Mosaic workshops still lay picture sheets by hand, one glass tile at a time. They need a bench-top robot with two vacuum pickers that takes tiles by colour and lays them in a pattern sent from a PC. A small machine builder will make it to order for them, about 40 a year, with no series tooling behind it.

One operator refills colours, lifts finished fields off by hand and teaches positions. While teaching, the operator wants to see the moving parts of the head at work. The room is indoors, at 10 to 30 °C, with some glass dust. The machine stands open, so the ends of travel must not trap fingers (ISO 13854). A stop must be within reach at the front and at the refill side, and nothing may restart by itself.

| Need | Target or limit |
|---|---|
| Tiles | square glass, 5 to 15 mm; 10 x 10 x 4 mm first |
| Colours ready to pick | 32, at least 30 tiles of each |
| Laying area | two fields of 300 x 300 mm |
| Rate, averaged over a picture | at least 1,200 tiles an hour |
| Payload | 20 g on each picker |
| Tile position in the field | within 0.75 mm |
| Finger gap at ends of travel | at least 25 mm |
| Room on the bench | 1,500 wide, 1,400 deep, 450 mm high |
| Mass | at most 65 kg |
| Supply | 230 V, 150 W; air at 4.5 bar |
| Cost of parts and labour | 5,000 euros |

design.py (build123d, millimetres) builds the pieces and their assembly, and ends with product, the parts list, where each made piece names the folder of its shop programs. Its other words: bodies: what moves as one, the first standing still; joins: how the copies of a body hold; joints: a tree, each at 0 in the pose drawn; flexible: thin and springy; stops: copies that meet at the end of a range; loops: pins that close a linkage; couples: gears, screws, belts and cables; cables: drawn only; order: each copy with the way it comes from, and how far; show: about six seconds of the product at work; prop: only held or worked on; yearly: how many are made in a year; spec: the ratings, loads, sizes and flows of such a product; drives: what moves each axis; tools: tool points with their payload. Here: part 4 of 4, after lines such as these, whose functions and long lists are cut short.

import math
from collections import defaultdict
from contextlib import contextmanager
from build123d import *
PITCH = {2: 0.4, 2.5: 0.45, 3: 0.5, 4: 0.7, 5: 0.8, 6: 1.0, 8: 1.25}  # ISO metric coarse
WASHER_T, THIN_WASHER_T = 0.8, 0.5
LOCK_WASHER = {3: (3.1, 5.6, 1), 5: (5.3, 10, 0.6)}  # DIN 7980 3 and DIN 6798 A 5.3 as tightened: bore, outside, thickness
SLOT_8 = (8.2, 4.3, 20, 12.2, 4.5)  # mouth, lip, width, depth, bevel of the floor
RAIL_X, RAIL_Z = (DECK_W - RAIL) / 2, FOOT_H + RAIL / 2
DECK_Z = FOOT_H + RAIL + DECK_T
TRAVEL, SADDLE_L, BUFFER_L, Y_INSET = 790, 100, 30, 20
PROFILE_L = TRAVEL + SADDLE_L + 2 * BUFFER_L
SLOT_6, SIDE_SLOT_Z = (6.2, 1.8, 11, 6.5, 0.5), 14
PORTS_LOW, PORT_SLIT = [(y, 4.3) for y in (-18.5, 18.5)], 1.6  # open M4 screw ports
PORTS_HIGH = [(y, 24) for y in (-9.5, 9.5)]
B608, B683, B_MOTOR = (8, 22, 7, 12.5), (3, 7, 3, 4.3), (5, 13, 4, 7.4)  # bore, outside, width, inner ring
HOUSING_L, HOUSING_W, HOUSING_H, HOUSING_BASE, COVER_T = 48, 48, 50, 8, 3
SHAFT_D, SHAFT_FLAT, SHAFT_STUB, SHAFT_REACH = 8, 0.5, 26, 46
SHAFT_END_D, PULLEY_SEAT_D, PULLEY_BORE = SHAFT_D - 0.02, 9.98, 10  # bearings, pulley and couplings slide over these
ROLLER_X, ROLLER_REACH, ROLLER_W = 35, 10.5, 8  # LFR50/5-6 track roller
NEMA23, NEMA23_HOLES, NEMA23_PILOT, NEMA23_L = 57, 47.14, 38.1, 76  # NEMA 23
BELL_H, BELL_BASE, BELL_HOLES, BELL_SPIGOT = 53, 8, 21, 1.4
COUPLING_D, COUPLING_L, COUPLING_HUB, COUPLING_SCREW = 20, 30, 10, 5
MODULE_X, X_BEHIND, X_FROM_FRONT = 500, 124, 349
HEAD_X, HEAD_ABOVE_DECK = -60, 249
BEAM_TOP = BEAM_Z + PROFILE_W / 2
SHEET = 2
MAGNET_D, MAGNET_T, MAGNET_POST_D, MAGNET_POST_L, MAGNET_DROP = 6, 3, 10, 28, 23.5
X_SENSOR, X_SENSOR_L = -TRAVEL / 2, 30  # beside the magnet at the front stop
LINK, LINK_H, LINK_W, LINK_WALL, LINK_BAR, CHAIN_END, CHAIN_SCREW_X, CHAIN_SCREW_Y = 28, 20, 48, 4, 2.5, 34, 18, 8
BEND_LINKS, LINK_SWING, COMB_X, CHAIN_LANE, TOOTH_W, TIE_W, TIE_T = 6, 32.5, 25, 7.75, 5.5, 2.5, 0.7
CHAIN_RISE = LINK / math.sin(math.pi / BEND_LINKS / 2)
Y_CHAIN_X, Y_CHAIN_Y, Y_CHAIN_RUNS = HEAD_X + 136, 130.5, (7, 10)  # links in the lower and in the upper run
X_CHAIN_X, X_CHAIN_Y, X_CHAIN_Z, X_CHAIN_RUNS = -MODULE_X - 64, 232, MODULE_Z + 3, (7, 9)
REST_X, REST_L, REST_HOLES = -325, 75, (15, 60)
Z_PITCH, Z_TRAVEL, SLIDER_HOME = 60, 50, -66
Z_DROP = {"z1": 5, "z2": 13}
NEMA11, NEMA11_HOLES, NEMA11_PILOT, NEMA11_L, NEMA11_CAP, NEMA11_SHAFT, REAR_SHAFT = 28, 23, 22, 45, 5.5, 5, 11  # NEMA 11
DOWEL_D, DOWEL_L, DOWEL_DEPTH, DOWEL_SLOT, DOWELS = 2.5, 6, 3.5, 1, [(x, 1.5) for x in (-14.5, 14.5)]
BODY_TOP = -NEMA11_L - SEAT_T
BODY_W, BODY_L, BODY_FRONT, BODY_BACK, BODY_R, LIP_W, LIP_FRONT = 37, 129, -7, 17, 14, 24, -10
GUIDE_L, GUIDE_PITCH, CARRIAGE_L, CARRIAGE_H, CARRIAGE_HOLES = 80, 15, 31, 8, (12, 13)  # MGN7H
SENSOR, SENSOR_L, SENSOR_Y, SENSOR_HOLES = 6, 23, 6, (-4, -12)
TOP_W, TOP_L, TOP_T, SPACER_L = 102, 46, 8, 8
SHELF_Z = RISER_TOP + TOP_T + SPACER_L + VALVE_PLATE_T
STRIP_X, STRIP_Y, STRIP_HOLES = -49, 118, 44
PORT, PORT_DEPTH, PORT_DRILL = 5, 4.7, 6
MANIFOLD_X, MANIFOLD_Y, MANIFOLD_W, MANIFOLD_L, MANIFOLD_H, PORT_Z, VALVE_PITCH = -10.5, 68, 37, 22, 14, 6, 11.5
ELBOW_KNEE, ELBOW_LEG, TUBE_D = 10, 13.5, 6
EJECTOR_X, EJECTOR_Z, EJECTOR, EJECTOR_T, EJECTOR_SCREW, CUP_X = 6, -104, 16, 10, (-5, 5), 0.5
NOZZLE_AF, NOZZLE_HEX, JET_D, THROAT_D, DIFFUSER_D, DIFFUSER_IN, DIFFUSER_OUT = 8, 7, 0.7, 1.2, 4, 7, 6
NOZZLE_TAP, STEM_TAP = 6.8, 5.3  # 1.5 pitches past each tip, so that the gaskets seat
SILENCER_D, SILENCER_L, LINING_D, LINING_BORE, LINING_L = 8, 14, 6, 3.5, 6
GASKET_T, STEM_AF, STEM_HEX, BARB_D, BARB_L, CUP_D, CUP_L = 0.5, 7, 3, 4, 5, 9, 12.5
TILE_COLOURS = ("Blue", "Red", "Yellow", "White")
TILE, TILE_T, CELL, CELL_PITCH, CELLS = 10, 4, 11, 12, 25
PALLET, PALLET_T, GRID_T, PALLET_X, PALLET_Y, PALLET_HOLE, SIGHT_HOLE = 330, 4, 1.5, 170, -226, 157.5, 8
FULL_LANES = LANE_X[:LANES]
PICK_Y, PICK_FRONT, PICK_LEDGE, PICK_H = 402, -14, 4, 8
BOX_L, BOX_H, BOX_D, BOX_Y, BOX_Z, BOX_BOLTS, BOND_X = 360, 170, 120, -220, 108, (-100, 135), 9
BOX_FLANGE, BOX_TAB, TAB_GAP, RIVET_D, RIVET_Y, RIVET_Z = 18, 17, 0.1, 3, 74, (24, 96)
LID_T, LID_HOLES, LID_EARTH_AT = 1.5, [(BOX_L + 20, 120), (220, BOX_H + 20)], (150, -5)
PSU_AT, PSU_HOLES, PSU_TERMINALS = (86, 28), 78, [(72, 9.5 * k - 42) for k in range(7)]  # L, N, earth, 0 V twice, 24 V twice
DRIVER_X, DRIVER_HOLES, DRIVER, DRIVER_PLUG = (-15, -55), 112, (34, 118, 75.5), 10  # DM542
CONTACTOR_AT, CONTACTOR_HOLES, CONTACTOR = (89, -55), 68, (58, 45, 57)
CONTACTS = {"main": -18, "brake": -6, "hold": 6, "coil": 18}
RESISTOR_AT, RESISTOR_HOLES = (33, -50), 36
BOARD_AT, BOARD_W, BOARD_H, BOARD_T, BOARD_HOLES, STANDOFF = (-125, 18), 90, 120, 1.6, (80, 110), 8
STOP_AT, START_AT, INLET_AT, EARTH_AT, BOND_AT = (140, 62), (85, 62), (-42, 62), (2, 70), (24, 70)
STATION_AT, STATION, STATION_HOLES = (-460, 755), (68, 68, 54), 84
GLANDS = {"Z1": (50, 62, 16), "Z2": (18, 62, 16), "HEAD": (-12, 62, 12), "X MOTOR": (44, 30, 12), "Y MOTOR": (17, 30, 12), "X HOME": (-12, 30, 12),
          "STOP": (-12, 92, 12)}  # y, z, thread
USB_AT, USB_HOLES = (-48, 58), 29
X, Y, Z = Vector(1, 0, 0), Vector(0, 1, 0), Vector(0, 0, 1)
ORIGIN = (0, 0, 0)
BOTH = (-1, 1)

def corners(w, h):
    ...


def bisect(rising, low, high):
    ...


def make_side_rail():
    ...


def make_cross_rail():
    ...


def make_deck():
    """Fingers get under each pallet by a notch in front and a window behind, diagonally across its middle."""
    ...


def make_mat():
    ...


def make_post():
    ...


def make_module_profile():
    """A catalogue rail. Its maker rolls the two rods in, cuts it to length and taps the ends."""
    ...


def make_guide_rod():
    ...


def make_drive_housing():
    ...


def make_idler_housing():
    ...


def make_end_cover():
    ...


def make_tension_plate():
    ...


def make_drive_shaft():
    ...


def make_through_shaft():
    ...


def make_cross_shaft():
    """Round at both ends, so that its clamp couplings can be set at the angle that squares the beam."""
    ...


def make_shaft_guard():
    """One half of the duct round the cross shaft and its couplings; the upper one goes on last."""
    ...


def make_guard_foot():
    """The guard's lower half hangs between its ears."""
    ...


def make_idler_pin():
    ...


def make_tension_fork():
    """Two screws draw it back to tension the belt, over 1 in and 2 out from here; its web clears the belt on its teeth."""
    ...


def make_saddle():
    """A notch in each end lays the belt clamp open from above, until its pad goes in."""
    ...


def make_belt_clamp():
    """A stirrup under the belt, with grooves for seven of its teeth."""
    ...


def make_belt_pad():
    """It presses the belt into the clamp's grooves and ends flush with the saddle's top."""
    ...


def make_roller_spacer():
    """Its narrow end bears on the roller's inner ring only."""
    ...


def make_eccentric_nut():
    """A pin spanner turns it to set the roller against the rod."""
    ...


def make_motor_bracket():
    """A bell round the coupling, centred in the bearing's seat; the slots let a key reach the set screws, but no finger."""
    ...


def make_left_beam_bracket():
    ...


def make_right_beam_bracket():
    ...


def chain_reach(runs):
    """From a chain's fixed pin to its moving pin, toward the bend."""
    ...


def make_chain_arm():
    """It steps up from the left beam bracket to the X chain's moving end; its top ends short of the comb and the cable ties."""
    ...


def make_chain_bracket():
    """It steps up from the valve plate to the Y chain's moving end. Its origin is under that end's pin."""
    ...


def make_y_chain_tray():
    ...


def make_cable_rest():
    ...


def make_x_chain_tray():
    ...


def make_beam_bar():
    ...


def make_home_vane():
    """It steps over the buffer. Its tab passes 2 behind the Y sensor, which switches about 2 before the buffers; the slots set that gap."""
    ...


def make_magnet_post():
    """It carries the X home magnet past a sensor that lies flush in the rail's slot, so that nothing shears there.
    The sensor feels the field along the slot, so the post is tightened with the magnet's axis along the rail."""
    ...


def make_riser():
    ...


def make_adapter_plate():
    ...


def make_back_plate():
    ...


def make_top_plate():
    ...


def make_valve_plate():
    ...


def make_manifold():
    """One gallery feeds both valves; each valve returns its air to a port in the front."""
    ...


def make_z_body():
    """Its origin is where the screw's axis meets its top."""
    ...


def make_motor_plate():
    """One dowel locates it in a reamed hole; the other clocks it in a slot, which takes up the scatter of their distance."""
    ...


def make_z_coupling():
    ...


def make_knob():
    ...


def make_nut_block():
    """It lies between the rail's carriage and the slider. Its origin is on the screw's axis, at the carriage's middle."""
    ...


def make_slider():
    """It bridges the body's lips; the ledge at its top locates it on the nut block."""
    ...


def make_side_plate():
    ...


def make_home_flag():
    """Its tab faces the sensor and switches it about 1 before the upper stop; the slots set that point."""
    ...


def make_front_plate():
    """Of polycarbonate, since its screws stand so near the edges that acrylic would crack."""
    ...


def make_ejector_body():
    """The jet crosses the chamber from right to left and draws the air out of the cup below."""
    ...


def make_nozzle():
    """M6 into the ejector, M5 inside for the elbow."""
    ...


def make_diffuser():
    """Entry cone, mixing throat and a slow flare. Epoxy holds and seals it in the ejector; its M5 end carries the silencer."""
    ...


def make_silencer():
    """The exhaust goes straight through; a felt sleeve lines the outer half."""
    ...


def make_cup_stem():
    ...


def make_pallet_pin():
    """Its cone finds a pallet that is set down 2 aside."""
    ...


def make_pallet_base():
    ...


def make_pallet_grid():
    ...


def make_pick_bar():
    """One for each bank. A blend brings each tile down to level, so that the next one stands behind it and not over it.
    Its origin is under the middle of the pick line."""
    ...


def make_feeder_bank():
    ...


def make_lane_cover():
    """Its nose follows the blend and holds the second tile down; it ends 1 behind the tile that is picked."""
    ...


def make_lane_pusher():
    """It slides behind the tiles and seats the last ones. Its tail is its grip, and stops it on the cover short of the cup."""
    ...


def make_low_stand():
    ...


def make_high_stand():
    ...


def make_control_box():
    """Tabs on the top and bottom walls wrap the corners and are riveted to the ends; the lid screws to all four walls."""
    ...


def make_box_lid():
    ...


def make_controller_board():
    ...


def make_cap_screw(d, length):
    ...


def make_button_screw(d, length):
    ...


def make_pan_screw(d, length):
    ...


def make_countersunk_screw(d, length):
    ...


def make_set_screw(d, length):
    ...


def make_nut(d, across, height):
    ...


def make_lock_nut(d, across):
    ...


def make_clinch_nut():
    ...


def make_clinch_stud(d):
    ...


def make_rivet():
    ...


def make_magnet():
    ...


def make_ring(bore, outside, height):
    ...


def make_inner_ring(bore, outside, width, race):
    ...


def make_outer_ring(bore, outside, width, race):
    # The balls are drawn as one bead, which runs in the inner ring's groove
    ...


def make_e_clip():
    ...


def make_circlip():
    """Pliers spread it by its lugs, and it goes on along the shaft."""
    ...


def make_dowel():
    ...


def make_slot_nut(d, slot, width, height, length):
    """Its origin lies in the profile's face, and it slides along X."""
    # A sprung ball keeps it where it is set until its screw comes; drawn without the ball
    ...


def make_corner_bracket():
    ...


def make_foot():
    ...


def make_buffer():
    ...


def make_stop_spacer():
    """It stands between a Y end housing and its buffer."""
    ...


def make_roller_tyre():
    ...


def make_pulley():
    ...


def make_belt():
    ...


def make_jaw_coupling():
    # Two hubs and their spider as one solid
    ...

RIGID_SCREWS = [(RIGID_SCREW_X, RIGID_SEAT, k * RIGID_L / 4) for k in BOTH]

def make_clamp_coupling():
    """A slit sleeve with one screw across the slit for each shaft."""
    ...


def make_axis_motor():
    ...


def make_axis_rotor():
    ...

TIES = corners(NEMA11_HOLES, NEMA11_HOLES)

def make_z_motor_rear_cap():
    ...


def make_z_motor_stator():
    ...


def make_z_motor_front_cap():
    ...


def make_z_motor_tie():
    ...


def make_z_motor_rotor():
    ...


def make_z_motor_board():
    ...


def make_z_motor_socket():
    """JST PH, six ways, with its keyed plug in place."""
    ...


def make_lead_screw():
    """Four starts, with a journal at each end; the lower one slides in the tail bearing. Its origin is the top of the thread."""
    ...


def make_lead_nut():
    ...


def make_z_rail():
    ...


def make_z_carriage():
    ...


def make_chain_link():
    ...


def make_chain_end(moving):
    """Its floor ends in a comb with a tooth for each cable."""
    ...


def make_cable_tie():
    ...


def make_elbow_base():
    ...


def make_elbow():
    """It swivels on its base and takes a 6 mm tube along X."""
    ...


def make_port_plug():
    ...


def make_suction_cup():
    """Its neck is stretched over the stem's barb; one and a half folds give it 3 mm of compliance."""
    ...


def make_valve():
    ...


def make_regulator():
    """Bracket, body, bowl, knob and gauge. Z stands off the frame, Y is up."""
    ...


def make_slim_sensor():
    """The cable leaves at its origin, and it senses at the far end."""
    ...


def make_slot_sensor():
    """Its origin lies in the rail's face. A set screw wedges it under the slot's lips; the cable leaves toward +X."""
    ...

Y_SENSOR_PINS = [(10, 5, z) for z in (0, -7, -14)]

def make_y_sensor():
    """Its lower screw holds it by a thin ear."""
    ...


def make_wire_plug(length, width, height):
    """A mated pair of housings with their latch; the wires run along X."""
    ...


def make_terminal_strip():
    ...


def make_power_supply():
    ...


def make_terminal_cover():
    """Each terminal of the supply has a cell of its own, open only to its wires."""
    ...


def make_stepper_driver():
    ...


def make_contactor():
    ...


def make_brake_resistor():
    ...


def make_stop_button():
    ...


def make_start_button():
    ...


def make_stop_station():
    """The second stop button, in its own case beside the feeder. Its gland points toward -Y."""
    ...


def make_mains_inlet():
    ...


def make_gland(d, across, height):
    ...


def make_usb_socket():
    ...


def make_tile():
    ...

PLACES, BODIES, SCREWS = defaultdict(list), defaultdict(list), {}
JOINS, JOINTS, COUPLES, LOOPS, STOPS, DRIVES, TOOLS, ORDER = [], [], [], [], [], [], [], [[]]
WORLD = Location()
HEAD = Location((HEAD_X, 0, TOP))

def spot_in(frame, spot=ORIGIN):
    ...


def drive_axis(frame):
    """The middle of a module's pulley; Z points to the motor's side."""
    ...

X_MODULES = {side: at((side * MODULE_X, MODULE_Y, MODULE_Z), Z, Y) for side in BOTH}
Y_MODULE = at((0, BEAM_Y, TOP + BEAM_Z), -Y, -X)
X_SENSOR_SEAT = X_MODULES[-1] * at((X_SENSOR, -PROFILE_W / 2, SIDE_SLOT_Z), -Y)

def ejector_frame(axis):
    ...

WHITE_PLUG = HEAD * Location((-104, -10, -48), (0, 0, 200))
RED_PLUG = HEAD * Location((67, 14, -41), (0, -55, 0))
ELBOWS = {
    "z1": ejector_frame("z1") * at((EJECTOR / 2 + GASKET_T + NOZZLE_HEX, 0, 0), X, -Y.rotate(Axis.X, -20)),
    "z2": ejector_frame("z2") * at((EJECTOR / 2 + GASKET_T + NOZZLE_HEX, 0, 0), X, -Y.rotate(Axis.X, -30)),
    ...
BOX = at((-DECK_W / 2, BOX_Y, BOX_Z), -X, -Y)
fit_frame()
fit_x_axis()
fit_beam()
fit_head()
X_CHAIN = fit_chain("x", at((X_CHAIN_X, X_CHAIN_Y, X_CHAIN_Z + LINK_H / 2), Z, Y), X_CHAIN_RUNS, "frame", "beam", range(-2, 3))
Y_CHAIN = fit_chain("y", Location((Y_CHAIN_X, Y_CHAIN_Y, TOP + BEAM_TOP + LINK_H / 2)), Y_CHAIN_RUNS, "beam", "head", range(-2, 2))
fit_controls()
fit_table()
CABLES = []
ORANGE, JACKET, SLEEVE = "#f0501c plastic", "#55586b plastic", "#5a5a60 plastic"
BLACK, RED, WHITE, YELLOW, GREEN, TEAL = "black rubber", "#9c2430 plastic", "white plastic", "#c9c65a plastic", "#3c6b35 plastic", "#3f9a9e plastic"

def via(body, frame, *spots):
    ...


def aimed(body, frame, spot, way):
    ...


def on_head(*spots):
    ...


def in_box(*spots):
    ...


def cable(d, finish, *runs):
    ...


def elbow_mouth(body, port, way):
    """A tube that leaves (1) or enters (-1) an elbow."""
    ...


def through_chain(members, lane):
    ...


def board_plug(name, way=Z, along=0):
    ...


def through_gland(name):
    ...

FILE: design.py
def to_head(lane, rest_y, middle_y):
    """Through the X chain, along the back of the beam, and through the Y chain, side by side in one layer."""
    z = BEAM_TOP + 3.6
    along = aimed("beam", HEAD, (-MODULE_X - HEAD_X - 25, rest_y + 6, z - 15), X)
    along += via("beam", HEAD, (50 - MODULE_X - HEAD_X, rest_y + 6, z + 4), (REST_X + REST_L / 2 - HEAD_X, rest_y + 3, z), (-157, rest_y, z), (-70, middle_y, z - 1))
    return through_chain(X_CHAIN, -1 - lane) + along + through_chain(Y_CHAIN, lane)


def lay_tubes():
    cable(TUBE_D, ORANGE, elbow_mouth("frame", "regulator", 1), via("frame", WORLD, (-579, 131, 133), (-556, 163, 154)), to_head(1, 118, 129),
          on_head((-15, 134, 64), (-42, 111, 68), (-49, 78, 66), (-47, 48, 48), (-43, 42, 28)), elbow_mouth("head", "manifold", -1))
    # The loops to the ejectors have the slack for the whole Z stroke.
    cable(TUBE_D, ORANGE, elbow_mouth("head", "z1 valve", 1), on_head((-19, 30, 47), (-19, -1, 50), (-20, -28, 31), (-19, -51, 1), (-16, -69, -42)),
          via("z1 slider", HEAD, (-11, -79, -120), (-5, -78, -151), (-1, -63, -168)), elbow_mouth("z1 slider", "z1", -1))
    cable(TUBE_D, ORANGE, elbow_mouth("head", "z2 valve", 1), on_head((14, 31, 43), (27, 7, 47), (37, -18, 40), (44, -41, 21), (51, -62, -8)),
          via("z2 slider", HEAD, (56, -77, -77), (60, -76, -120)), elbow_mouth("z2 slider", "z2", -1))


def lay_z_motor_cables():
    def from_box(name, lane):
        return board_plug(name) + in_box((-152, GLANDS[name][0], 42)) + through_gland(name) + via("frame", WORLD, (X_CHAIN_X + lane * CHAIN_LANE - 25, 90, 160))

    splice, fan = (-75, -16, -71), (-13.5, 7, -3)
    cable(7, JACKET, from_box("Z1", -1), to_head(-1, 106, 109),
          on_head((-10, 119, 58), (-29, 98, 48), (-30, 72, 35), (-29, 52, 24), (-38, 35, 16), (-49, 15, 8), (-59, 2, -9), (-67, -6, -32), splice))
    cable(9, BLACK, on_head(splice, (-77, -22, -96), (-71, -27, -113)))
    # Four spare cores, dead at both ends
    for tip in ((-57, -31, -122), (-62, -33, -125), (-68, -33, -127), (-63, -27, -117)):
        cable(1.5, YELLOW, on_head((-72, -26, -110), tip))
    cable(5, BLACK, on_head((-78, -20, -82), (-80, -17, -66), (-77, -14, -47), (-66, -12, -20)))
    cable(5, SLEEVE, on_head((-66, -12, -20), (-58, -7, -15), (-49.5, -2, -11)))
    cable(7, JACKET, from_box("Z2", -2), to_head(-2, 97, 97),
          on_head((-6, 95, 63), (11, 73, 45), (18, 60, 19), (13, 43, 9), (12, 27, 8), (12, 16, -3), (10, 15, -20)))
    cable(7.8, WHITE, CABLES[-1]["through"][-5:-3])  # marker sleeve
    cable(3, "#b8b8b0 plastic", on_head((10, 15, -20), (4, 9, -31), (-2, -4, -31), (-10, -13, -26), (-13, -12, -14), (-13.5, -3, -4), fan))
    for k, finish in enumerate((GREEN, WHITE, BLACK, YELLOW)):
        cable(1.3, finish, on_head(fan, (-6, 0.5 + k, -10), (3, 2 * k - 6, -15), (9, 2 * k - 4, -15), (13, 2 * k - 3, -12)))


def lay_sensor_cables():
    ways = ("valve plus", "valve 1", "valve 2", "sensor plus", "ground", "y home", "z1 home", "z2 home")  # as on the plug HEAD

    def terminal(side, way):
        return aimed("head", HEAD, (STRIP_X + side * 4.5, STRIP_Y + 4.2 * (ways.index(way) - 3.5), SHELF_Z + 6), X * -side)

    def through_plug(place, length, across):
        return [aimed("head", place, (k * length / 2, across, 0), X)[0] for k in BOTH]

    stripped = aimed("head", HEAD, (-24, 128, SHELF_Z + 10), -X)
    cable(5, "#6d6672 plastic", board_plug("HEAD"), in_box((-150, -6, 44)), through_gland("HEAD"), via("frame", WORLD, (-590, 90, 148)), to_head(0, 112.5, 117),
          aimed("head", HEAD, (-3, 130, 37), -Z), stripped)
    for way in ways:
        cable(1.2, WHITE, stripped, terminal(1, way))
    for k in (0, 1):
        x = MANIFOLD_X + (k - 0.5) * VALVE_PITCH
        for j, finish in enumerate((RED, BLACK)):
            cable(1.2, finish, aimed("head", HEAD, (x - 1 + 2 * j, MANIFOLD_Y + 30, SHELF_Z + MANIFOLD_H + 4), Y), terminal(1, f"valve {k + 1}" if j else "valve plus"))

    sensors = [(k * Z_PITCH / 2 - (BODY_W + SENSOR) / 2, SENSOR_Y, BODY_TOP) for k in BOTH]
    cable(3, BLACK, aimed("head", HEAD, sensors[0], Z), on_head((-59, 4, -42), (-71, 0, -43)))
    cable(3.6, SLEEVE, on_head((-71, 0, -43), (-85, -5, -44)))
    # These loops stay in front of the Y motor at the left end of the travel
    for across, finish, way, rise in ((-2, RED, "sensor plus", [(-127, 5, -24), (-91, 25, -6), (-66, 30, 22), (-50, 30, 47)]),
                                      (0, BLACK, "ground", [(-123, 10, -16), (-110, 30, 4), (-95, 30, 31), (-82, 30, 48)]),
                                      (2, WHITE, "z1 home", [(-127, 11, -10), (-113, 30, 6), (-97, 33, 30), (-81, 33, 45)])):
        cable(1.2, finish, on_head((-85, -5, -44)), through_plug(WHITE_PLUG, 15, across),
              on_head((-121, -12, -47), (-131, -8, -37), (-137, -2, -28 + across), *rise,
                      (-48 - across, 36, 72), (-44 - across, 80, 76), (-58, 112 + across, 28)), terminal(-1, way))

    cable(2.6, BLACK, aimed("head", HEAD, sensors[1], Z), on_head((7.5, 8, -20), (8, 12, -4), (15, 16.5, 0), (25, 17.5, 0), (44, 18, -14), (54, 12, -30), (64, 7, -34),
                                                                  (73, 9, -50), (74, 12, -66), (66, 11, -58)), through_plug(RED_PLUG, 12, 0)[:1])
    for (x, y, z), end in zip(Y_SENSOR_PINS, ((70, 12, -47), (74, 12, -57), (70, 13, -66))):
        cable(2.2, TEAL, on_head((x + (Z_PITCH + BODY_W) / 2, y + SENSOR_Y, z + BODY_TOP), end))
    for k, (finish, way, out) in enumerate(((BLACK, "ground", -4), (RED, "sensor plus", -1), ("#b04058 plastic", "y home", 0), (WHITE, "z2 home", 1.3))):
        cable(1.2, finish, through_plug(RED_PLUG, 12, k - 1.5), on_head((79, 18, -39), (98, 25, -37 - k / 3), (116 + out / 2, 28, -37), (128 + out, 35, -29), (130 + out, 48, -13),
                                                                       (122 + out / 2, 65, 8), (80, 88, 55), (0, 104, 88), (-64, 118 + 4 * k, 50)), terminal(-1, way))
    cable(3, BLACK, board_plug("X HOME"), through_gland("X HOME"), via("frame", WORLD, (-585, 6, 92), (-555, -6, 84), (-510, -70, 84), (-474, -125, 110), (-474, -150, 148)),
          aimed("frame", X_SENSOR_SEAT, (45, 0, -2), -X), aimed("frame", X_SENSOR_SEAT, (X_SENSOR_L / 2, 0, -3), -X))


def lay_power():
    def supply(k, way=Z):
        x, y = PSU_TERMINALS[k]
        return [aimed("frame", BOX, (PSU_AT[0] + x, PSU_AT[1] + y, SHEET + z), way)[0] for z in (15, 25)[::round(way.Z)]]

    def contactor(contact, end, way=-Z):
        return aimed("frame", BOX, (CONTACTOR_AT[0] + CONTACTS[contact], CONTACTOR_AT[1] + 15 * end, SHEET + CONTACTOR[2] - 2), way)

    def driver(k, y, way=-Z):
        return aimed("frame", BOX, (DRIVER_X[k], y, SHEET + DRIVER[2] + DRIVER_PLUG), way)

    def button(spot, k, way):
        return aimed("frame", BOX, (spot[0] + 5 * k, BOX_H / 2 - 38, spot[1]), way)

    def resistor(k, way):
        return aimed("frame", BOX, (RESISTOR_AT[0], RESISTOR_AT[1] + 9 * k, SHEET + 20), way)

    def inlet(z):
        return aimed("frame", BOX, (BOX_L / 2 - 36, INLET_AT[0], INLET_AT[1] + z), -X)

    def lug(spot, k):
        return in_box((BOX_L / 2 - SHEET - 1.5 - k * WASHER_T, spot[0] + 4 * math.cos(k), spot[1] + 4 * math.sin(k)))

    # Live and neutral run in a sheath from the inlet's boot to the supply's terminal cover
    earth, bared = "#9bb52c plastic", aimed("frame", BOX, (158, -9, 38), -Z)
    cable(6, WHITE, inlet(-2), in_box((124, -23, 60), (143, -6, 57)), bared)
    cable(2.4, "brown plastic", bared, supply(0, -Z))
    cable(2.4, "blue plastic", bared, supply(1, -Z))
    cable(2.4, earth, inlet(4), in_box((134, -30, 76), (152, -2, 84), (170, 13, 74)), lug(EARTH_AT, 0))
    cable(2.4, earth, supply(2), in_box((158, 22, 50), (168, 36, 66)), lug(BOND_AT, 0))
    cable(2.4, earth, supply(3), in_box((154, 24, 58), (164, 31, 82)), lug(BOND_AT, 1))
    cable(2.4, earth, in_box((LID_EARTH_AT[0] - 4, LID_EARTH_AT[1], BOX_D - 1.5), (70, 0, 110), (55, 22, 106), (75, 38, 104), (155, 22, 96)), lug(BOND_AT, 2))
    cable(2.4, earth, in_box((BOND_X, RAIL_Z - BOX_Z + 6, SHEET + 1.3), (10, -42, 16), (22, -27, 40), (100, -4, 48), (156, 12, 66)), lug(BOND_AT, 3))

    # Both stop buttons lie in series with the coil; the start button bridges the holding contact
    fork = aimed("frame", BOX, (95, 8, 84), -X)
    cable(2.4, RED, supply(6), in_box((157, 32, 48), (147, 33, 61)), button(STOP_AT, 1, Y))
    cable(2, RED, button(STOP_AT, -1, -Y), in_box((124, 16, 76)), fork)
    cable(2, RED, button(START_AT, 1, -Y), in_box((108, 24, 72), (109, 11, 82)), fork)
    cable(4.5, JACKET, fork, in_box((20, 6, 104), (-90, 0, 104), (-140, -12, 94)), through_gland("STOP"),
          via("frame", WORLD, (-655, 40, 84), (-638, 140, 52)), *[aimed("frame", WORLD, (-572, y, RAIL_Z), Y) for y in (260, 560)],
          via("frame", WORLD, (-575, 606, 68), (-556, 626, 90), (-476, 656, 96)),
          aimed("frame", WORLD, (STATION_AT[0], STATION_AT[1] - STATION[1] / 2 - 18, DECK_Z + 20), Y))
    cable(2.4, RED, button(START_AT, 1, -Y), in_box((93, -18, 72)), contactor("hold", 1))
    cable(2.4, RED, button(START_AT, -1, -Y), in_box((100, -22, 80)), contactor("coil", 1))
    cable(2.4, RED, contactor("hold", -1, Z), in_box((101, -55, 74)), contactor("coil", 1))
    cable(2.4, BLACK, supply(3), in_box((134, 4, 70), (112, -52, 90)), contactor("coil", -1))
    cable(2.8, RED, supply(5), in_box((140, 26, 44), (76, -18, 70)), contactor("main", 1))
    # With the contactor off, its closed contact lays the resistor across the drivers' supply, and the motors brake into it
    cable(2.4, RED, contactor("main", -1, Z), in_box((77, -55, 74)), contactor("brake", 1))
    cable(2.4, RED, contactor("brake", -1, Z), in_box((66, -74, 84), (38, -62, 56)), resistor(-1, -Z))
    cable(2.4, BLACK, supply(4), in_box((138, 20, 40), (48, -24, 44)), resistor(1, -Z))
    for k in (0, 1):
        cable(2.8, RED, contactor("main", -1, Z), in_box((40, -56, 94), (DRIVER_X[k] + 14, -42, 103)), driver(k, -42))
        cable(2.8, BLACK, supply(4), in_box((130, 14, 50), (30, -28, 98), (DRIVER_X[k] + 14, -36, 103)), driver(k, -36))
        cable(3, SLEEVE, board_plug(("X DRIVE", "Y DRIVE")[k]), in_box((-86, 18, 86), (DRIVER_X[k] - 14, 26 + 8 * k, 103)), driver(k, 26 + 8 * k))
    cable(2.4, RED, contactor("main", -1, Z), in_box((40, -20, 84), (10, 50, 92), (-74, 58, 88)), board_plug("POWER", -Z, 2.5))
    for k, finish, along in ((5, RED, 7.6), (4, BLACK, -2.5)):
        cable(2.4, finish, supply(k), in_box((120, 36, 42), (50, 42 + along, 50), (4, 54 + along, 86), (-72, 54 + along, 86)), board_plug("POWER", -Z, along))

    x_motor, y_motor = (drive_axis(frame) * Location((0, 0, HOUSING_W / 2 + BELL_H + NEMA23_L - 8)) for frame in (X_MODULES[1], Y_MODULE))
    cable(6, JACKET, driver(0, -18, Z), in_box((-38, -12, 112), (-100, 30, 84), (-132, 44, 42)), through_gland("X MOTOR"),
          via("frame", WORLD, (-601, 25, 125), (-598, 30, 45), (-555, 32, 12), (0, 330, 8), (530, 620, 12), (625, 660, 60)), aimed("frame", x_motor, (0, -NEMA23 / 2, 0), Y))
    cable(6, JACKET, driver(1, -18, Z), in_box((-77, -18, 110), (-110, 0, 70), (-136, 17, 38)), through_gland("Y MOTOR"), via("frame", WORLD, (-598, 90, 170)),
          through_chain(X_CHAIN, 2), via("beam", WORLD, (-578, 116, 288), (-560, 128, 363), (-522, 136, 393)), aimed("beam", y_motor, (0, -NEMA23 / 2, 0), Y))
    cable(4, BLACK, aimed("frame", BOX, (BOARD_AT[0], BOARD_AT[1] - BOARD_H / 2 + 2, STANDOFF + 6), -Y), in_box((-120, -74, 30), (-122, -56, 54)),
          aimed("frame", BOX, (SHEET + 30 - BOX_L / 2, *USB_AT), -X))


lay_tubes()
lay_z_motor_cables()
lay_sensor_cables()
lay_power()


# ---------------------------------------------------------------- one trip: pick two tiles, lay them one after the other
def chain_bends(runs, shift):
    """The angle at each pin of a chain whose moving end has gone so far toward the bend."""
    radius = CHAIN_RISE / 2

    def pins(lower):
        def path(s):
            turn = min(max((s - lower) / radius, 0), math.pi)
            return min(s, lower) + radius * math.sin(turn) - max(s - lower - math.pi * radius, 0), radius * (1 - math.cos(turn))

        along = [0]
        for _ in range(sum(runs) + BEND_LINKS):
            s, last = along[-1] + LINK, path(along[-1])
            while (short := LINK - math.dist(path(s), last)) > 1e-7:
                s += short
            along.append(s)
        return [path(s) for s in along]

    laid = pins(bisect(lambda lower: pins(lower)[-1][0] - chain_reach(runs) - shift, 0, sum(runs) * LINK))
    headings = [0] + [abs(math.degrees(math.atan2(b[1] - a[1], b[0] - a[0]))) for a, b in zip(laid, laid[1:])]
    return [b - a for a, b in zip(headings, headings[1:])]


CHAINS = {axis: (runs, chain_bends(runs, 0)) for axis, runs in (("x", X_CHAIN_RUNS), ("y", Y_CHAIN_RUNS))}


def gantry_move(start, end, twelfths):
    """X and Y start and stop gently, and both chains roll with them."""
    steps = []
    for k in range(1, twelfths + 1):
        move = {}
        for (axis, (runs, drawn)), a, b in zip(CHAINS.items(), start, end):
            move[axis] = round(a + (b - a) * (1 - math.cos(math.pi * k / twelfths)) / 2, 1)
            move |= {f"{axis} chain {n + 1}": round(bend - drawn[n], 4) for n, bend in enumerate(chain_bends(runs, move[axis]))}
        steps.append({"move": move, "seconds": 1 / 12, "steady": True})
    return steps


CUPS = {axis: tool["at"] for axis, tool in zip(("z2", "z1"), TOOLS)}


def over(axis, x, y):
    return y - CUPS[axis][1], x - CUPS[axis][0]


def dip(*axes):
    down = {axis: DECK_Z + PALLET_T + TILE_T - CUPS[axis][2] for axis in axes}
    return [{"move": down, "seconds": 0.5}, {"move": dict.fromkeys(axes, 0), "seconds": 0.5}]


TRIP = [(0, 0), over("z1", FULL_LANES[2], PICK_Y), over("z1", PALLET_X, PALLET_Y), over("z2", PALLET_X + CELL_PITCH, PALLET_Y)]
SHOW = (gantry_move(TRIP[0], TRIP[1], 14) + dip("z1", "z2") + gantry_move(TRIP[1], TRIP[2], 20) + dip("z1")
        + gantry_move(TRIP[2], TRIP[3], 3) + dip("z2") + gantry_move(TRIP[3], TRIP[0], 8))


def placed(piece, shape):
    return [place * shape for place in PLACES[piece]]


if __name__ == "__main__":
    assembly = Compound(children=[
        *placed("Side rail", make_side_rail()),  # Side rail
        *placed("Slot nut M6", make_slot_nut(6, SLOT_8, 13.5, 4.5, 16)),  # Slot nut M6
        *placed("Foot", make_foot()),  # Foot
        *placed("Cross rail", make_cross_rail()),  # Cross rail
        *placed("Corner bracket", make_corner_bracket()),  # Corner bracket
        *placed("Deck", make_deck()),  # Deck
        *placed("Pallet pin", make_pallet_pin()),  # Pallet pin
        *placed("Module profile", make_module_profile()),  # Module profile
        *placed("Guide rod", make_guide_rod()),  # Guide rod
        *placed("Slot nut M5", make_slot_nut(5, SLOT_6, 10, 4, 12)),  # Slot nut M5
        *placed("X home sensor", make_slot_sensor()),  # X home sensor
        *placed("Saddle", make_saddle()),  # Saddle
        *placed("Eccentric nut", make_eccentric_nut()),  # Eccentric nut
        *placed("Roller spacer", make_roller_spacer()),  # Roller spacer
        *placed("Roller tyre", make_roller_tyre()),  # Roller tyre
        *placed("Roller hub", make_ring(5, 8, ROLLER_W)),  # Roller hub
        *placed("Belt clamp", make_belt_clamp()),  # Belt clamp
        *placed("Belt pad", make_belt_pad()),  # Belt pad
        *placed("Magnet post", make_magnet_post()),  # Magnet post
        *placed("Home magnet", make_magnet()),  # Home magnet
        *placed("Drive housing", make_drive_housing()),  # Drive housing
        *placed("Buffer", make_buffer()),  # Buffer
        *placed("Stop spacer", make_stop_spacer()),  # Stop spacer
        *placed("Idler housing", make_idler_housing()),  # Idler housing
        *placed("Pulley", make_pulley()),  # Pulley
        *placed("Drive shaft", make_drive_shaft()),  # Drive shaft
        *placed("Bearing 608 inner ring", make_inner_ring(*B608)),  # Bearing 608 inner ring
        *placed("Bearing 608 outer ring", make_outer_ring(*B608)),  # Bearing 608 outer ring
        *placed("Circlip", make_circlip()),  # Circlip
        *placed("E-clip", make_e_clip()),  # E-clip
        *placed("Tension fork", make_tension_fork()),  # Tension fork
        *placed("Idler pin", make_idler_pin()),  # Idler pin
        *placed("Belt", make_belt()),  # Belt
        *placed("End cover", make_end_cover()),  # End cover
        *placed("Tension plate", make_tension_plate()),  # Tension plate
        *placed("Post", make_post()),  # Post
        *placed("Jaw coupling", make_jaw_coupling()),  # Jaw coupling
        *placed("Clamp coupling", make_clamp_coupling()),  # Clamp coupling
        *placed("Cross shaft", make_cross_shaft()),  # Cross shaft
        *placed("Shaft guard", make_shaft_guard()),  # Shaft guard
        *placed("Guard foot", make_guard_foot()),  # Guard foot
        *placed("Through shaft", make_through_shaft()),  # Through shaft
        *placed("Motor bracket", make_motor_bracket()),  # Motor bracket
        *placed("Axis motor", make_axis_motor()),  # Axis motor
        *placed("Axis motor rotor", make_axis_rotor()),  # Axis motor rotor
        *placed("Home sensor", make_slim_sensor()),  # Home sensor
        *placed("X chain tray", make_x_chain_tray()),  # X chain tray
        *placed("Left beam bracket", make_left_beam_bracket()),  # Left beam bracket
        *placed("Chain arm", make_chain_arm()),  # Chain arm
        *placed("Right beam bracket", make_right_beam_bracket()),  # Right beam bracket
        *placed("Y chain tray", make_y_chain_tray()),  # Y chain tray
        *placed("Cable rest", make_cable_rest()),  # Cable rest
        *placed("Beam bar", make_beam_bar()),  # Beam bar
        *placed("Home vane", make_home_vane()),  # Home vane
        *placed("Riser", make_riser()),  # Riser
        *placed("Adapter plate", make_adapter_plate()),  # Adapter plate
        *placed("Washer", make_ring(4.3, 9, WASHER_T)),  # Washer
        *placed("Back plate", make_back_plate()),  # Back plate
        *placed("Z body", make_z_body()),  # Z body
        *placed("Dowel", make_dowel()),  # Dowel
        *placed("Z carriage", make_z_carriage()),  # Z carriage
        *placed("Z rail", make_z_rail()),  # Z rail
        *placed("Nut block", make_nut_block()),  # Nut block
        *placed("Lead nut", make_lead_nut()),  # Lead nut
        *placed("Z motor stator", make_z_motor_stator()),  # Z motor stator
        *placed("Z motor rotor", make_z_motor_rotor()),  # Z motor rotor
        *placed("Z motor front cap", make_z_motor_front_cap()),  # Z motor front cap
        *placed("Z motor rear cap", make_z_motor_rear_cap()),  # Z motor rear cap
        *placed("Z motor board", make_z_motor_board()),  # Z motor board
        *placed("Z motor socket", make_z_motor_socket()),  # Z motor socket
        *placed("Z motor tie", make_z_motor_tie()),  # Z motor tie
        *placed("Z motor inner ring", make_inner_ring(*B_MOTOR)),  # Z motor inner ring
        *placed("Z motor outer ring", make_outer_ring(*B_MOTOR)),  # Z motor outer ring
        *placed("Motor plate", make_motor_plate()),  # Motor plate
        *placed("Z coupling", make_z_coupling()),  # Z coupling
        *placed("Lead screw", make_lead_screw()),  # Lead screw
        *placed("Bearing 683 inner ring", make_inner_ring(*B683)),  # Bearing 683 inner ring
        *placed("Bearing 683 outer ring", make_outer_ring(*B683)),  # Bearing 683 outer ring
        *placed("Y home sensor", make_y_sensor()),  # Y home sensor
        *placed("Slider", make_slider()),  # Slider
        *placed("Home flag", make_home_flag()),  # Home flag
        *placed("Side plate", make_side_plate()),  # Side plate
        *placed("Ejector body", make_ejector_body()),  # Ejector body
        *placed("Diffuser", make_diffuser()),  # Diffuser
        *placed("Silencer", make_silencer()),  # Silencer
        *placed("Silencer felt", make_ring(LINING_BORE, LINING_D, LINING_L)),  # Silencer felt
        *placed("Nozzle gasket", make_ring(6, 8.5, GASKET_T)),  # Nozzle gasket
        *placed("Nozzle", make_nozzle()),  # Nozzle
        *placed("Elbow base", make_elbow_base()),  # Elbow base
        *placed("Elbow", make_elbow()),  # Elbow
        *placed("Stem gasket", make_ring(5, 7.5, GASKET_T)),  # Stem gasket
        *placed("Cup stem", make_cup_stem()),  # Cup stem
        *placed("Suction cup", make_suction_cup()),  # Suction cup
        *placed("Front plate", make_front_plate()),  # Front plate
        *placed("Nut M3", make_nut(3, 5.5, 2.4)),  # Nut M3
        *placed("Knob", make_knob()),  # Knob
        *placed("Top plate", make_top_plate()),  # Top plate
        *placed("Spacer", make_ring(3.2, 6, SPACER_L)),  # Spacer
        *placed("Clear spacer", make_ring(3.2, 6, SPACER_L)),  # Clear spacer
        *placed("Valve plate", make_valve_plate()),  # Valve plate
        *placed("Chain bracket", make_chain_bracket()),  # Chain bracket
        *placed("Washer M3", make_ring(3.2, 7, THIN_WASHER_T)),  # Washer M3
        *placed("Lock washer M3", make_ring(*LOCK_WASHER[3])),  # Lock washer M3
        *placed("Lock washer M5", make_ring(*LOCK_WASHER[5])),  # Lock washer M5
        *placed("Manifold", make_manifold()),  # Manifold
        *placed("Lock nut", make_lock_nut(3, 5.5)),  # Lock nut
        *placed("Port plug", make_port_plug()),  # Port plug
        *placed("Solenoid valve", make_valve()),  # Solenoid valve
        *placed("Terminal strip", make_terminal_strip()),  # Terminal strip
        *placed("White plug", make_wire_plug(15, 10, 6)),  # White plug
        *placed("Red plug", make_wire_plug(12, 5.5, 4)),  # Red plug
        *placed("Chain fixed end", make_chain_end(moving=False)),  # Chain fixed end
        *placed("Chain link", make_chain_link()),  # Chain link
        *placed("Chain moving end", make_chain_end(moving=True)),  # Chain moving end
        *placed("Cable tie", make_cable_tie()),  # Cable tie
        *placed("Control box", make_control_box()),  # Control box
        *placed("Rivet", make_rivet()),  # Rivet
        *placed("Standoff", make_ring(3, 4.2, STANDOFF)),  # Standoff
        *placed("Clinch stud", make_clinch_stud(3)),  # Clinch stud
        *placed("Clinch nut", make_clinch_nut()),  # Clinch nut
        *placed("Gland M12", make_gland(12, 15, 22)),  # Gland M12
        *placed("Gland nut M12", make_nut(12, 18, 6)),  # Gland nut M12
        *placed("Gland M16", make_gland(16, 19, 25)),  # Gland M16
        *placed("Gland nut M16", make_nut(16, 24, 8)),  # Gland nut M16
        *placed("Mains inlet", make_mains_inlet()),  # Mains inlet
        *placed("Earth stud", make_clinch_stud(4)),  # Earth stud
        *placed("Toothed washer", make_ring(4.3, 8, THIN_WASHER_T)),  # Toothed washer
        *placed("Earth nut", make_lock_nut(4, 7)),  # Earth nut
        *placed("Earth lug", make_ring(4.3, 8, WASHER_T)),  # Earth lug
        *placed("Controller board", make_controller_board()),  # Controller board
        *placed("USB socket", make_usb_socket()),  # USB socket
        *placed("Power supply", make_power_supply()),  # Power supply
        *placed("Terminal cover", make_terminal_cover()),  # Terminal cover
        *placed("Stepper driver", make_stepper_driver()),  # Stepper driver
        *placed("Contactor", make_contactor()),  # Contactor
        *placed("Brake resistor", make_brake_resistor()),  # Brake resistor
        *placed("Stop button", make_stop_button()),  # Stop button
        *placed("Start button", make_start_button()),  # Start button
        *placed("Stop station", make_stop_station()),  # Stop station
        *placed("Stop button nut", make_ring(22, 28, 5)),  # Stop button nut
        *placed("Frame lug", make_ring(6.4, 12, WASHER_T)),  # Frame lug
        *placed("Box lid", make_box_lid()),  # Box lid
        *placed("Filter regulator", make_regulator()),  # Filter regulator
        *placed("Low stand", make_low_stand()),  # Low stand
        *placed("High stand", make_high_stand()),  # High stand
        *placed("Pick bar", make_pick_bar()),  # Pick bar
        *placed("Feeder bank", make_feeder_bank()),  # Feeder bank
        *placed("Lane pusher", make_lane_pusher()),  # Lane pusher
        *placed("Lane cover", make_lane_cover()),  # Lane cover
        *placed("Mat", make_mat()),  # Mat
        *placed("Pallet base", make_pallet_base()),  # Pallet base
        *placed("Pallet grid", make_pallet_grid()),  # Pallet grid
        *placed("Blue tile", make_tile()),  # Blue tile
        *placed("Red tile", make_tile()),  # Red tile
        *placed("Yellow tile", make_tile()),  # Yellow tile
        *placed("White tile", make_tile()),  # White tile
        *placed("Black screw M3x4", make_cap_screw(3, 4)),  # Black screw M3x4
        *placed("Black screw M3x10", make_cap_screw(3, 10)),  # Black screw M3x10
        *placed("Black screw M3x25", make_cap_screw(3, 25)),  # Black screw M3x25
        *placed("Black screw M5x14", make_cap_screw(5, 14)),  # Black screw M5x14
        *placed("Button screw M3x6", make_button_screw(3, 6)),  # Button screw M3x6
        *placed("Button screw M3x12", make_button_screw(3, 12)),  # Button screw M3x12
        *placed("Button screw M4x8", make_button_screw(4, 8)),  # Button screw M4x8
        *placed("Button screw M5x8", make_button_screw(5, 8)),  # Button screw M5x8
        *placed("Button screw M5x20", make_button_screw(5, 20)),  # Button screw M5x20
        *placed("Button screw M6x25", make_button_screw(6, 25)),  # Button screw M6x25
        *placed("Cap screw M2x5", make_cap_screw(2, 5)),  # Cap screw M2x5
        *placed("Cap screw M2x6", make_cap_screw(2, 6)),  # Cap screw M2x6
        *placed("Cap screw M2x8", make_cap_screw(2, 8)),  # Cap screw M2x8
        *placed("Cap screw M2x12", make_cap_screw(2, 12)),  # Cap screw M2x12
        *placed("Cap screw M2.5x8", make_cap_screw(2.5, 8)),  # Cap screw M2.5x8
        *placed("Cap screw M2.5x20", make_cap_screw(2.5, 20)),  # Cap screw M2.5x20
        *placed("Cap screw M3x10", make_cap_screw(3, 10)),  # Cap screw M3x10
        *placed("Cap screw M3x35", make_cap_screw(3, 35)),  # Cap screw M3x35
        *placed("Cap screw M4x10", make_cap_screw(4, 10)),  # Cap screw M4x10
        *placed("Cap screw M4x12", make_cap_screw(4, 12)),  # Cap screw M4x12
        *placed("Cap screw M4x16", make_cap_screw(4, 16)),  # Cap screw M4x16
        *placed("Cap screw M4x30", make_cap_screw(4, 30)),  # Cap screw M4x30
        *placed("Cap screw M4x60", make_cap_screw(4, 60)),  # Cap screw M4x60
        *placed("Cap screw M5x10", make_cap_screw(5, 10)),  # Cap screw M5x10
        *placed("Cap screw M5x12", make_cap_screw(5, 12)),  # Cap screw M5x12
        *placed("Cap screw M5x16", make_cap_screw(5, 16)),  # Cap screw M5x16
        *placed("Cap screw M6x12", make_cap_screw(6, 12)),  # Cap screw M6x12
        *placed("Cap screw M6x16", make_cap_screw(6, 16)),  # Cap screw M6x16
        *placed("Cap screw M6x30", make_cap_screw(6, 30)),  # Cap screw M6x30
        *placed("Countersunk screw M2.5x6", make_countersunk_screw(2.5, 6)),  # Countersunk screw M2.5x6
        *placed("Countersunk screw M3x8", make_countersunk_screw(3, 8)),  # Countersunk screw M3x8
        *placed("Countersunk screw M3x10", make_countersunk_screw(3, 10)),  # Countersunk screw M3x10
        *placed("Countersunk screw M3x12", make_countersunk_screw(3, 12)),  # Countersunk screw M3x12
        *placed("Countersunk screw M4x16", make_countersunk_screw(4, 16)),  # Countersunk screw M4x16
        *placed("Deck screw 3.5x16", make_pan_screw(3.5, 16)),  # Deck screw 3.5x16
        *placed("Deck screw 3.5x22", make_pan_screw(3.5, 22)),  # Deck screw 3.5x22
        *placed("Pan screw M2x4", make_pan_screw(2, 4)),  # Pan screw M2x4
        *placed("Pan screw M2x8", make_pan_screw(2, 8)),  # Pan screw M2x8
        *placed("Pan screw M2x10", make_pan_screw(2, 10)),  # Pan screw M2x10
        *placed("Pan screw M2x16", make_pan_screw(2, 16)),  # Pan screw M2x16
        *placed("Pan screw M3x6", make_pan_screw(3, 6)),  # Pan screw M3x6
        *placed("Pan screw M3x10", make_pan_screw(3, 10)),  # Pan screw M3x10
        *placed("Pan screw M3x12", make_pan_screw(3, 12)),  # Pan screw M3x12
        *placed("Pan screw M3x20", make_pan_screw(3, 20)),  # Pan screw M3x20
        *placed("Pan screw M3x25", make_pan_screw(3, 25)),  # Pan screw M3x25
        *placed("Set screw M3x3", make_set_screw(3, 3)),  # Set screw M3x3
        *placed("Set screw M3x4", make_set_screw(3, 4)),  # Set screw M3x4
        *placed("Set screw M3x6", make_set_screw(3, 6)),  # Set screw M3x6
        *placed("Set screw M4x5", make_set_screw(4, 5)),  # Set screw M4x5
        *placed("Set screw M4x6", make_set_screw(4, 6)),  # Set screw M4x6

        *placed("Tapping screw 2.9x9.5", make_pan_screw(2.9, 9.5)),  # Tapping screw 2.9x9.5
    ])


# ---------------------------------------------------------------- product
def made(material, finish, *names, **more):
    return {name: {"folder": name.lower().replace(" ", "_"), "material": material, "finish": finish, **more} for name in names}


def bought(name, finish, material, grams, *threads):
    return {"bought": name, "finish": finish, "material": material, "grams": grams, **({"threads": list(threads)} if threads else {})}


def thread(d, start, run, male=False, pitch=None):
    return {"male": male, "d": d, "pitch": pitch or PITCH[d], "from": list(start), "to": list(Vector(start) + run)}


AXIS_MOTOR = "NEMA 23 stepper motor 57 x 76, 2 N m, 3 A, 24 V"
Z_MOTOR = "NEMA 11 stepper motor 28 x 45, double shaft, 0.095 N m, 0.67 A, 24 V"
LEAD_SCREW = "lead screw 5 x 8, four starts, with flanged acetal nut"
Z_GUIDE = "MGN7H miniature ball rail, 80 mm, with carriage"
ROLLER = "track roller bearing LFR50/5-6 2RS"
MODULE_RAIL = "double-shaft guide rail 45 x 36 for belt modules, with two hardened 6 mm rods rolled in, cut to 950, ends tapped M4"
CHAIN = "energy chain 15 x 40, R50, with end brackets and tie combs"
SUPPLY = "enclosed power supply 230 V to 24 V 150 W, with terminal cover"
ELBOW = "push-in swivel elbow M5 for 6 mm tube"

product = {
    "name": "Mosaic tile gantry robot with two vacuum pickers",
    "yearly": 40,
    "pieces": {
        **made("aluminium 6063-T6", "aluminium", "Side rail", "Cross rail"),
        **made("aluminium 6061-T6", "aluminium", "Drive housing", "Idler housing", "Tension fork", "Saddle", "Motor bracket", "Left beam bracket",
               "Right beam bracket", "Manifold", "Belt pad", "Magnet post"),
        **made("aluminium 6061-T6", "#8d8b90 anodised", "Z body", "Slider", "Motor plate"),
        **made("aluminium 6061-T6", "#1a1a1d anodised", "Nut block"),
        **made("aluminium 6061-T6", "#1a1a1d anodised", "Ejector body",
               threads=[thread(6, (EJECTOR / 2, 0, 0), X * -NOZZLE_TAP), thread(PORT, (CUP_X, 0, -EJECTOR / 2), Z * STEM_TAP)]),
        **made("aluminium 5052-H32", "aluminium", "End cover", "Tension plate", "Chain arm", "X chain tray", "Y chain tray", "Cable rest", "Chain bracket",
               "Adapter plate", "Pallet base", "Pallet grid", "Shaft guard", "Low stand", "High stand"),
        **made("acrylic", "clear", "Beam bar", "Riser", "Back plate", "Top plate", "Valve plate", "Knob"),
        **made("PC", "clear", "Front plate"),
        **made("stainless steel 303", "stainless steel", "Drive shaft", "Through shaft", "Cross shaft", "Idler pin", "Roller spacer", "Eccentric nut", "Z coupling",
               "Pallet pin"),
        **made("stainless steel 304", "stainless steel", "Lane cover", "Lane pusher"),
        **made("steel C45", "blackened steel", "Belt clamp"),
        **made("mild steel S235", "zinc steel", "Post"),
        **made("galvanised steel DX51D", "zinc steel", "Home flag", "Side plate", "Guard foot", "Home vane"),
        **made("steel DC01", "light grey paint", "Control box", "Box lid"),
        **made("brass C360", "nickel", "Nozzle", threads=[thread(6, (0, 0, -1.5), Z * -4, male=True), thread(PORT, (0, 0, NOZZLE_HEX), Z * -PORT_DEPTH)]),
        **made("brass C360", "brass", "Diffuser", threads=[thread(PORT, ORIGIN, Z * DIFFUSER_OUT, male=True)]),
        **made("brass C360", "brass", "Cup stem", threads=[thread(PORT, (0, 0, 1.2), Z * 3.3, male=True)]),
        **made("aluminium 6061-T6", "#1a1a1d anodised", "Silencer", threads=[thread(PORT, ORIGIN, Z * (DIFFUSER_OUT + 1.5))]),
        **made("acetal (POM)", "white plastic", "Feeder bank", "Pick bar"),
        **made("plywood", "maple", "Deck"),
        **made("MDF", "#c2a56e paint", "Mat"),
        **made("FR4", "green", "Controller board"),
        **SCREWS,
        "Nut M3": {"bought": "ISO4032 M3"},
        "Earth nut": {"bought": "ISO10511 M4"},
        "Earth stud": {"bought": "STUD M4x12"},
        "Toothed washer": bought("toothed lock washer DIN 6798 A 4.3", "zinc steel", "steel", 0.14),
        # Both lock washers are drawn as plain rings
        "Lock washer M3": bought("spring lock washer DIN 7980 3", "stainless steel", "stainless steel", 0.12),
        "Lock washer M5": bought("toothed lock washer DIN 6798 A 5.3", "stainless steel", "stainless steel", 0.26),
        "Lock nut": {"bought": "ISO10511 M3"},
        "Washer": {"bought": "ISO7089 M4"},
        "Washer M3": {"bought": "ISO7089 M3"},
        "Rivet": {"bought": f"RIVET {RIVET_D}x{2 * SHEET + TAB_GAP}"},
        "Clinch nut": {"bought": "CLINCH M3"},
        "Clinch stud": {"bought": "STUD M3x12"},
        **{f"Gland M{size}": {"bought": f"GLAND M{size}"} for size in (12, 16)},
        **{f"Gland nut M{size}": {"bought": f"ISO4035 M{size}x1.5"} for size in (12, 16)},
        "Earth lug": bought("ring terminal M4", "zinc steel", "copper", 0.25),  # without its crimp barrel
        "Frame lug": bought("toothed ring terminal M6", "zinc steel", "copper", 0.55),  # without its crimp barrel
        "USB socket": bought("USB B panel socket with mini B lead", "black plastic", "PVC", 12, *[thread(3, (k * USB_HOLES / 2, 0, 0), Z * 8) for k in BOTH]),
        "Standoff": {"bought": "STANDOFF M3x8"},
        "Dowel": {"bought": f"ISO2338 {DOWEL_D}x{DOWEL_L}"},
        "Home magnet": {"bought": f"MAGNET {MAGNET_D}x{MAGNET_T}"},
        "Circlip": {**bought("circlip DIN 471 8 x 0.8", "blackened steel", "spring steel", 0.2), "flexible": True},
        "E-clip": {"bought": "DIN6799 6"},
        **{f"Bearing {size} {ring} ring": {"bought": f"BEARING {size}"} for size in (608, 683) for ring in ("inner", "outer")},
        "Slot nut M5": bought("T-nut M5 with spring ball, for slot 6", "zinc steel", "steel", 3.5, thread(5, (0, 0, -0.6), Z * -5.2)),
        "Slot nut M6": bought("T-nut M6 with spring ball, for slot 8", "zinc steel", "steel", 7.5, thread(6, (0, 0, -3.1), Z * -5.7)),
        "Corner bracket": bought("die-cast corner bracket for 40 x 40 profile", "aluminium", "aluminium", 34),
        "Foot": bought("rubber machine foot 40 x 25 with M6 stud", "black rubber", "rubber", 38, thread(6, ORIGIN, Z * 11, male=True)),
        "Buffer": bought("polyurethane buffer 10 x 30, 90 Shore A, with M4 stud", "black rubber", "rubber", 3.5, thread(4, ORIGIN, Z * -6, male=True)),
        "Stop spacer": bought("hexagon spacer M4 x 20, 7 across flats, with M4 stud", "zinc steel", "steel", 6.5,
                              thread(4, ORIGIN, Z * -6, male=True), thread(4, (0, 0, Y_INSET), Z * -8)),
        "Spacer": bought("spacer sleeve 3.2 x 6 x 8", "stainless steel", "stainless steel", 1.3),
        "Clear spacer": bought("acrylic spacer sleeve 3.2 x 6 x 8", "clear", "acrylic", 0.2),
        "Module profile": bought(MODULE_RAIL, "aluminium", "aluminium", 1410,
                                 *[thread(4, (k * PROFILE_L / 2, y, z), X * -k * 10) for k in BOTH for y, z in PORTS_LOW + PORTS_HIGH]),
        "Guide rod": bought(MODULE_RAIL, "chrome", "hardened shaft steel", 212),
        "Roller tyre": bought(ROLLER, "steel", "steel", 6),
        "Roller hub": bought(ROLLER, "steel", "steel", 2),
        "Pulley": bought("timing pulley HTD 3M, 24 teeth, bore 10", "aluminium", "aluminium", 19, thread(4, (PULLEY_BORE / 2, 0, 0), X * 5)),
        "Belt": bought("toothed belt HTD 3M, 20 mm wide, polyurethane with steel cords", "black rubber", "rubber", 90),
        "Jaw coupling": bought("jaw coupling D20 L30, 8 to 8 mm", "aluminium", "aluminium", 20,
                               *[thread(4, (SHAFT_D / 2, 0, z), X * 6) for z in (COUPLING_SCREW, COUPLING_L - COUPLING_SCREW)]),
        "Clamp coupling": bought("rigid clamp coupling D20 L20, 8 to 8 mm, 2.5 N m", "aluminium", "aluminium", 12,
                                 *[thread(2.5, (x, -0.5, z), Y * -6) for x, _, z in RIGID_SCREWS]),
        "Axis motor": bought(AXIS_MOTOR, "black paint", "steel", 720),
        "Axis motor rotor": bought(AXIS_MOTOR, "steel", "steel", 330),
        "Z motor stator": bought(Z_MOTOR, "#1c1b1e paint", "steel", 80),
        "Z motor rotor": bought(Z_MOTOR, "steel", "steel", 33),
        "Z motor front cap": bought(Z_MOTOR, "#97959a paint", "aluminium", 8, *[thread(2.5, (x, y, -NEMA11_L), Z * 3.5) for x, y in TIES]),
        "Z motor rear cap": bought(Z_MOTOR, "#97959a paint", "aluminium", 7),
        "Z motor tie": bought(Z_MOTOR, "zinc steel", "steel", 1.4),
        "Z motor inner ring": bought(Z_MOTOR, "steel", "steel", 0.7),
        "Z motor outer ring": bought(Z_MOTOR, "steel", "steel", 1.6),
        "Z motor board": bought(Z_MOTOR, "#1d5a38 plastic", "FR4", 0.3),
        "Z motor socket": bought(Z_MOTOR, "white plastic", "PA6", 0.7),
        "Lead screw": bought(LEAD_SCREW, "stainless steel", "stainless steel", 12),
        "Lead nut": bought(LEAD_SCREW, "black plastic", "acetal (POM)", 0.8),
        "Z rail": bought(Z_GUIDE, "steel", "steel", 18),
        "Z carriage": bought(Z_GUIDE, "steel", "steel", 15, *[thread(2, (x, -CARRIAGE_H, z), Y * 2.8) for x, z in corners(*CARRIAGE_HOLES)]),
        "Chain link": bought(CHAIN, "black plastic", "PA6", 8),
        "Chain fixed end": bought(CHAIN, "black plastic", "PA6", 8),
        "Chain moving end": bought(CHAIN, "black plastic", "PA6", 8),
        "Cable tie": {**bought("cable tie 2.5 mm", "black plastic", "PA6", 0.1), "flexible": True},
        "Elbow base": bought(ELBOW, "nickel", "brass", 2.2, thread(PORT, ORIGIN, Z * -3.5, male=True)),
        "Elbow": bought(ELBOW, "#d5d6de plastic", "PBT", 1.5),
        "Port plug": bought("blanking plug M5 with gasket", "nickel", "brass", 2, thread(PORT, ORIGIN, Z * -3.5, male=True)),
        # Both gaskets are drawn as squeezed, from 0.6 to 0.5
        "Stem gasket": bought("sealing washer M5, NBR", "black rubber", "rubber NBR", 0.02),
        "Nozzle gasket": bought("sealing washer M6, NBR", "black rubber", "rubber NBR", 0.02),
        "Suction cup": bought("bellows suction cup 8 mm, silicone", "#d9d5e6 plastic", "silicone", 0.5),
        "Silencer felt": bought("felt sleeve 6 x 3.5 x 6", "dark grey felt", "felt", 0.03),
        "Solenoid valve": bought("3/2 solenoid valve, normally closed, 24 V 1 W, 7 bar, 60 l/min, with base gasket", "#b9bac6 plastic", "PBT", 16),
        "Filter regulator": bought("miniature air filter regulator M5, 0.5 to 7 bar, with gauge and bracket", "dark grey plastic", "zinc", 160,
                                   *[thread(PORT, (k * 20, 30, 24), X * -k * PORT_DRILL) for k in BOTH]),
        "Home sensor": bought("inductive proximity sensor 6 x 6 x 23, range 1.6 mm, NPN, 24 V", "black plastic", "PBT", 3),
        "X home sensor": bought("magnetic field sensor for slot 6, 3 mT, NPN, 24 V", "black plastic", "PBT", 3, thread(3, (X_SENSOR_L / 3, 0, 0), Z * -5.8)),
        "Y home sensor": bought("inductive vane sensor with solder terminals, range 4 mm, NPN, 24 V", "black plastic", "PBT", 4),
        "White plug": bought("wire-to-wire connector pair, 3 ways, keyed", "#d5d9e8 plastic", "PA6", 1),
        "Red plug": bought("wire-to-wire connector pair, 4 ways, keyed", "#a3242c plastic", "PA6", 0.5),
        **{f"{colour} tile": {**bought("glass mosaic tile 10 x 10 x 4", f"{colour.lower()} paint", "glass", 1), "prop": True} for colour in TILE_COLOURS},
        "Terminal strip": bought("terminal strip, 8 ways", "grey plastic", "PA6", 12),
        "Power supply": bought(SUPPLY, "aluminium", "aluminium", 480, *[thread(3, (k * PSU_HOLES / 2, 0, 0), Z * 5) for k in BOTH]),
        "Terminal cover": bought(SUPPLY, "clear", "PC", 4),
        "Stepper driver": bought("microstepping driver DM542, 20 to 50 V, 4.2 A", "black paint", "aluminium", 230),
        "Contactor": bought("mini contactor 20 A, two closing contacts and one opening, coil 24 V 3 W with suppressor", "black plastic", "PBT", 220),
        "Brake resistor": bought("aluminium-housed resistor 4.7 ohm 25 W", "brass", "aluminium", 14),
        "Stop button": bought("latching emergency stop switch 22 mm, normally closed, 10 A", "red plastic", "PA6", 45, thread(22, ORIGIN, Z * -12, True, 1)),
        "Start button": bought("push button switch 22 mm, normally open, 10 A", "green plastic", "PA6", 30, thread(22, ORIGIN, Z * -12, True, 1)),
        "Stop station": bought("latching emergency stop switch in a case with gland, normally closed, 10 A", "yellow plastic", "PC", 150),
        "Stop button nut": bought("panel ring nut M22 x 1", "black plastic", "PA6", 2, thread(22, ORIGIN, Z * 5, pitch=1)),
        "Mains inlet": bought("IEC C14 mains inlet 230 V with switch, 3.15 A fuse and insulating boot", "black plastic", "PA6 V0", 35),
    },
    "bodies": BODIES,
    "joins": JOINS,
    "joints": JOINTS,
    "stops": STOPS,
    "loops": LOOPS,
    "couples": COUPLES,
    "drives": DRIVES,
    "tools": TOOLS,
    # Rails
    #   230 V, 3.15 A   inlet with switch and fuse in the live core, by a sheathed lead to the power supply
    #   earth           from the inlet to a stud of its own; from a second stud to the supply, its 0 V, the lid and the frame
    #   24 V, 6.5 A     power supply, to the buttons and the contactor's coil, the sensors and the board's converter
    #   24 V switched   contactor, 5 A: both stepper drivers, both A4988 modules and both valves; either stop button cuts it
    #   9 V, 0.1 A      converter on the board, for the processor module, whose 5 V feeds the logic
    #   Both 24 V rails enter the board by a fuse (0.5 A and 3 A) with a suppressor diode behind it, against surges and swapped leads
    # Loads
    #   X motor, 3 A           stepper driver 1 (4.2 A), by the 6 mm cable under the frame
    #   Y motor, 3 A           stepper driver 2 (4.2 A), by the 6 mm cable in the X chain
    #   Z motors, 0.67 A       A4988 modules (1 A), plugs Z1 and Z2, by the two 7 mm cables in both chains
    #   valves, 42 mA          two transistors with flyback diodes, plug HEAD, by the 5 mm cable and the terminal strip
    #   Y, Z1, Z2 home         inputs on plug HEAD, by the same cable, the strip, and the white and the red plug
    #   X home                 input on plug X HOME, by the 3 mm cable on the deck
    #   stop buttons           on the box and, by the 4.5 mm cable, beside the feeder; in series with the coil; the board reads the switched rail
    #   start button           across the contactor's holding contact: after a stop or a power cut nothing moves until it is pressed
    #   brake resistor         across the switched rail while the contactor is off; X and Y brake into it with about 40 N
    #   PC                     USB socket in the box, with a lead to the processor module
    "cables": CABLES,
    "order": ORDER[0],
    "show": SHOW,
    "spec": {
        "grams": 50000,
        "volts": 230,
        "watts": 150,
        "mates": [["Motor bracket-1", "NEMA 23"], ["Motor plate-1", "NEMA 11"]],
        "flows": [{"of": "air", "bar": 4.5, "bore": JET_D, "in": spot_in(ELBOWS[axis], (0, 0, 2)),
                   "out": spot_in(ejector_frame(axis), (1 - EJECTOR / 2 - SILENCER_L, 0, 0))} for axis in Z_DROP],
    },
}
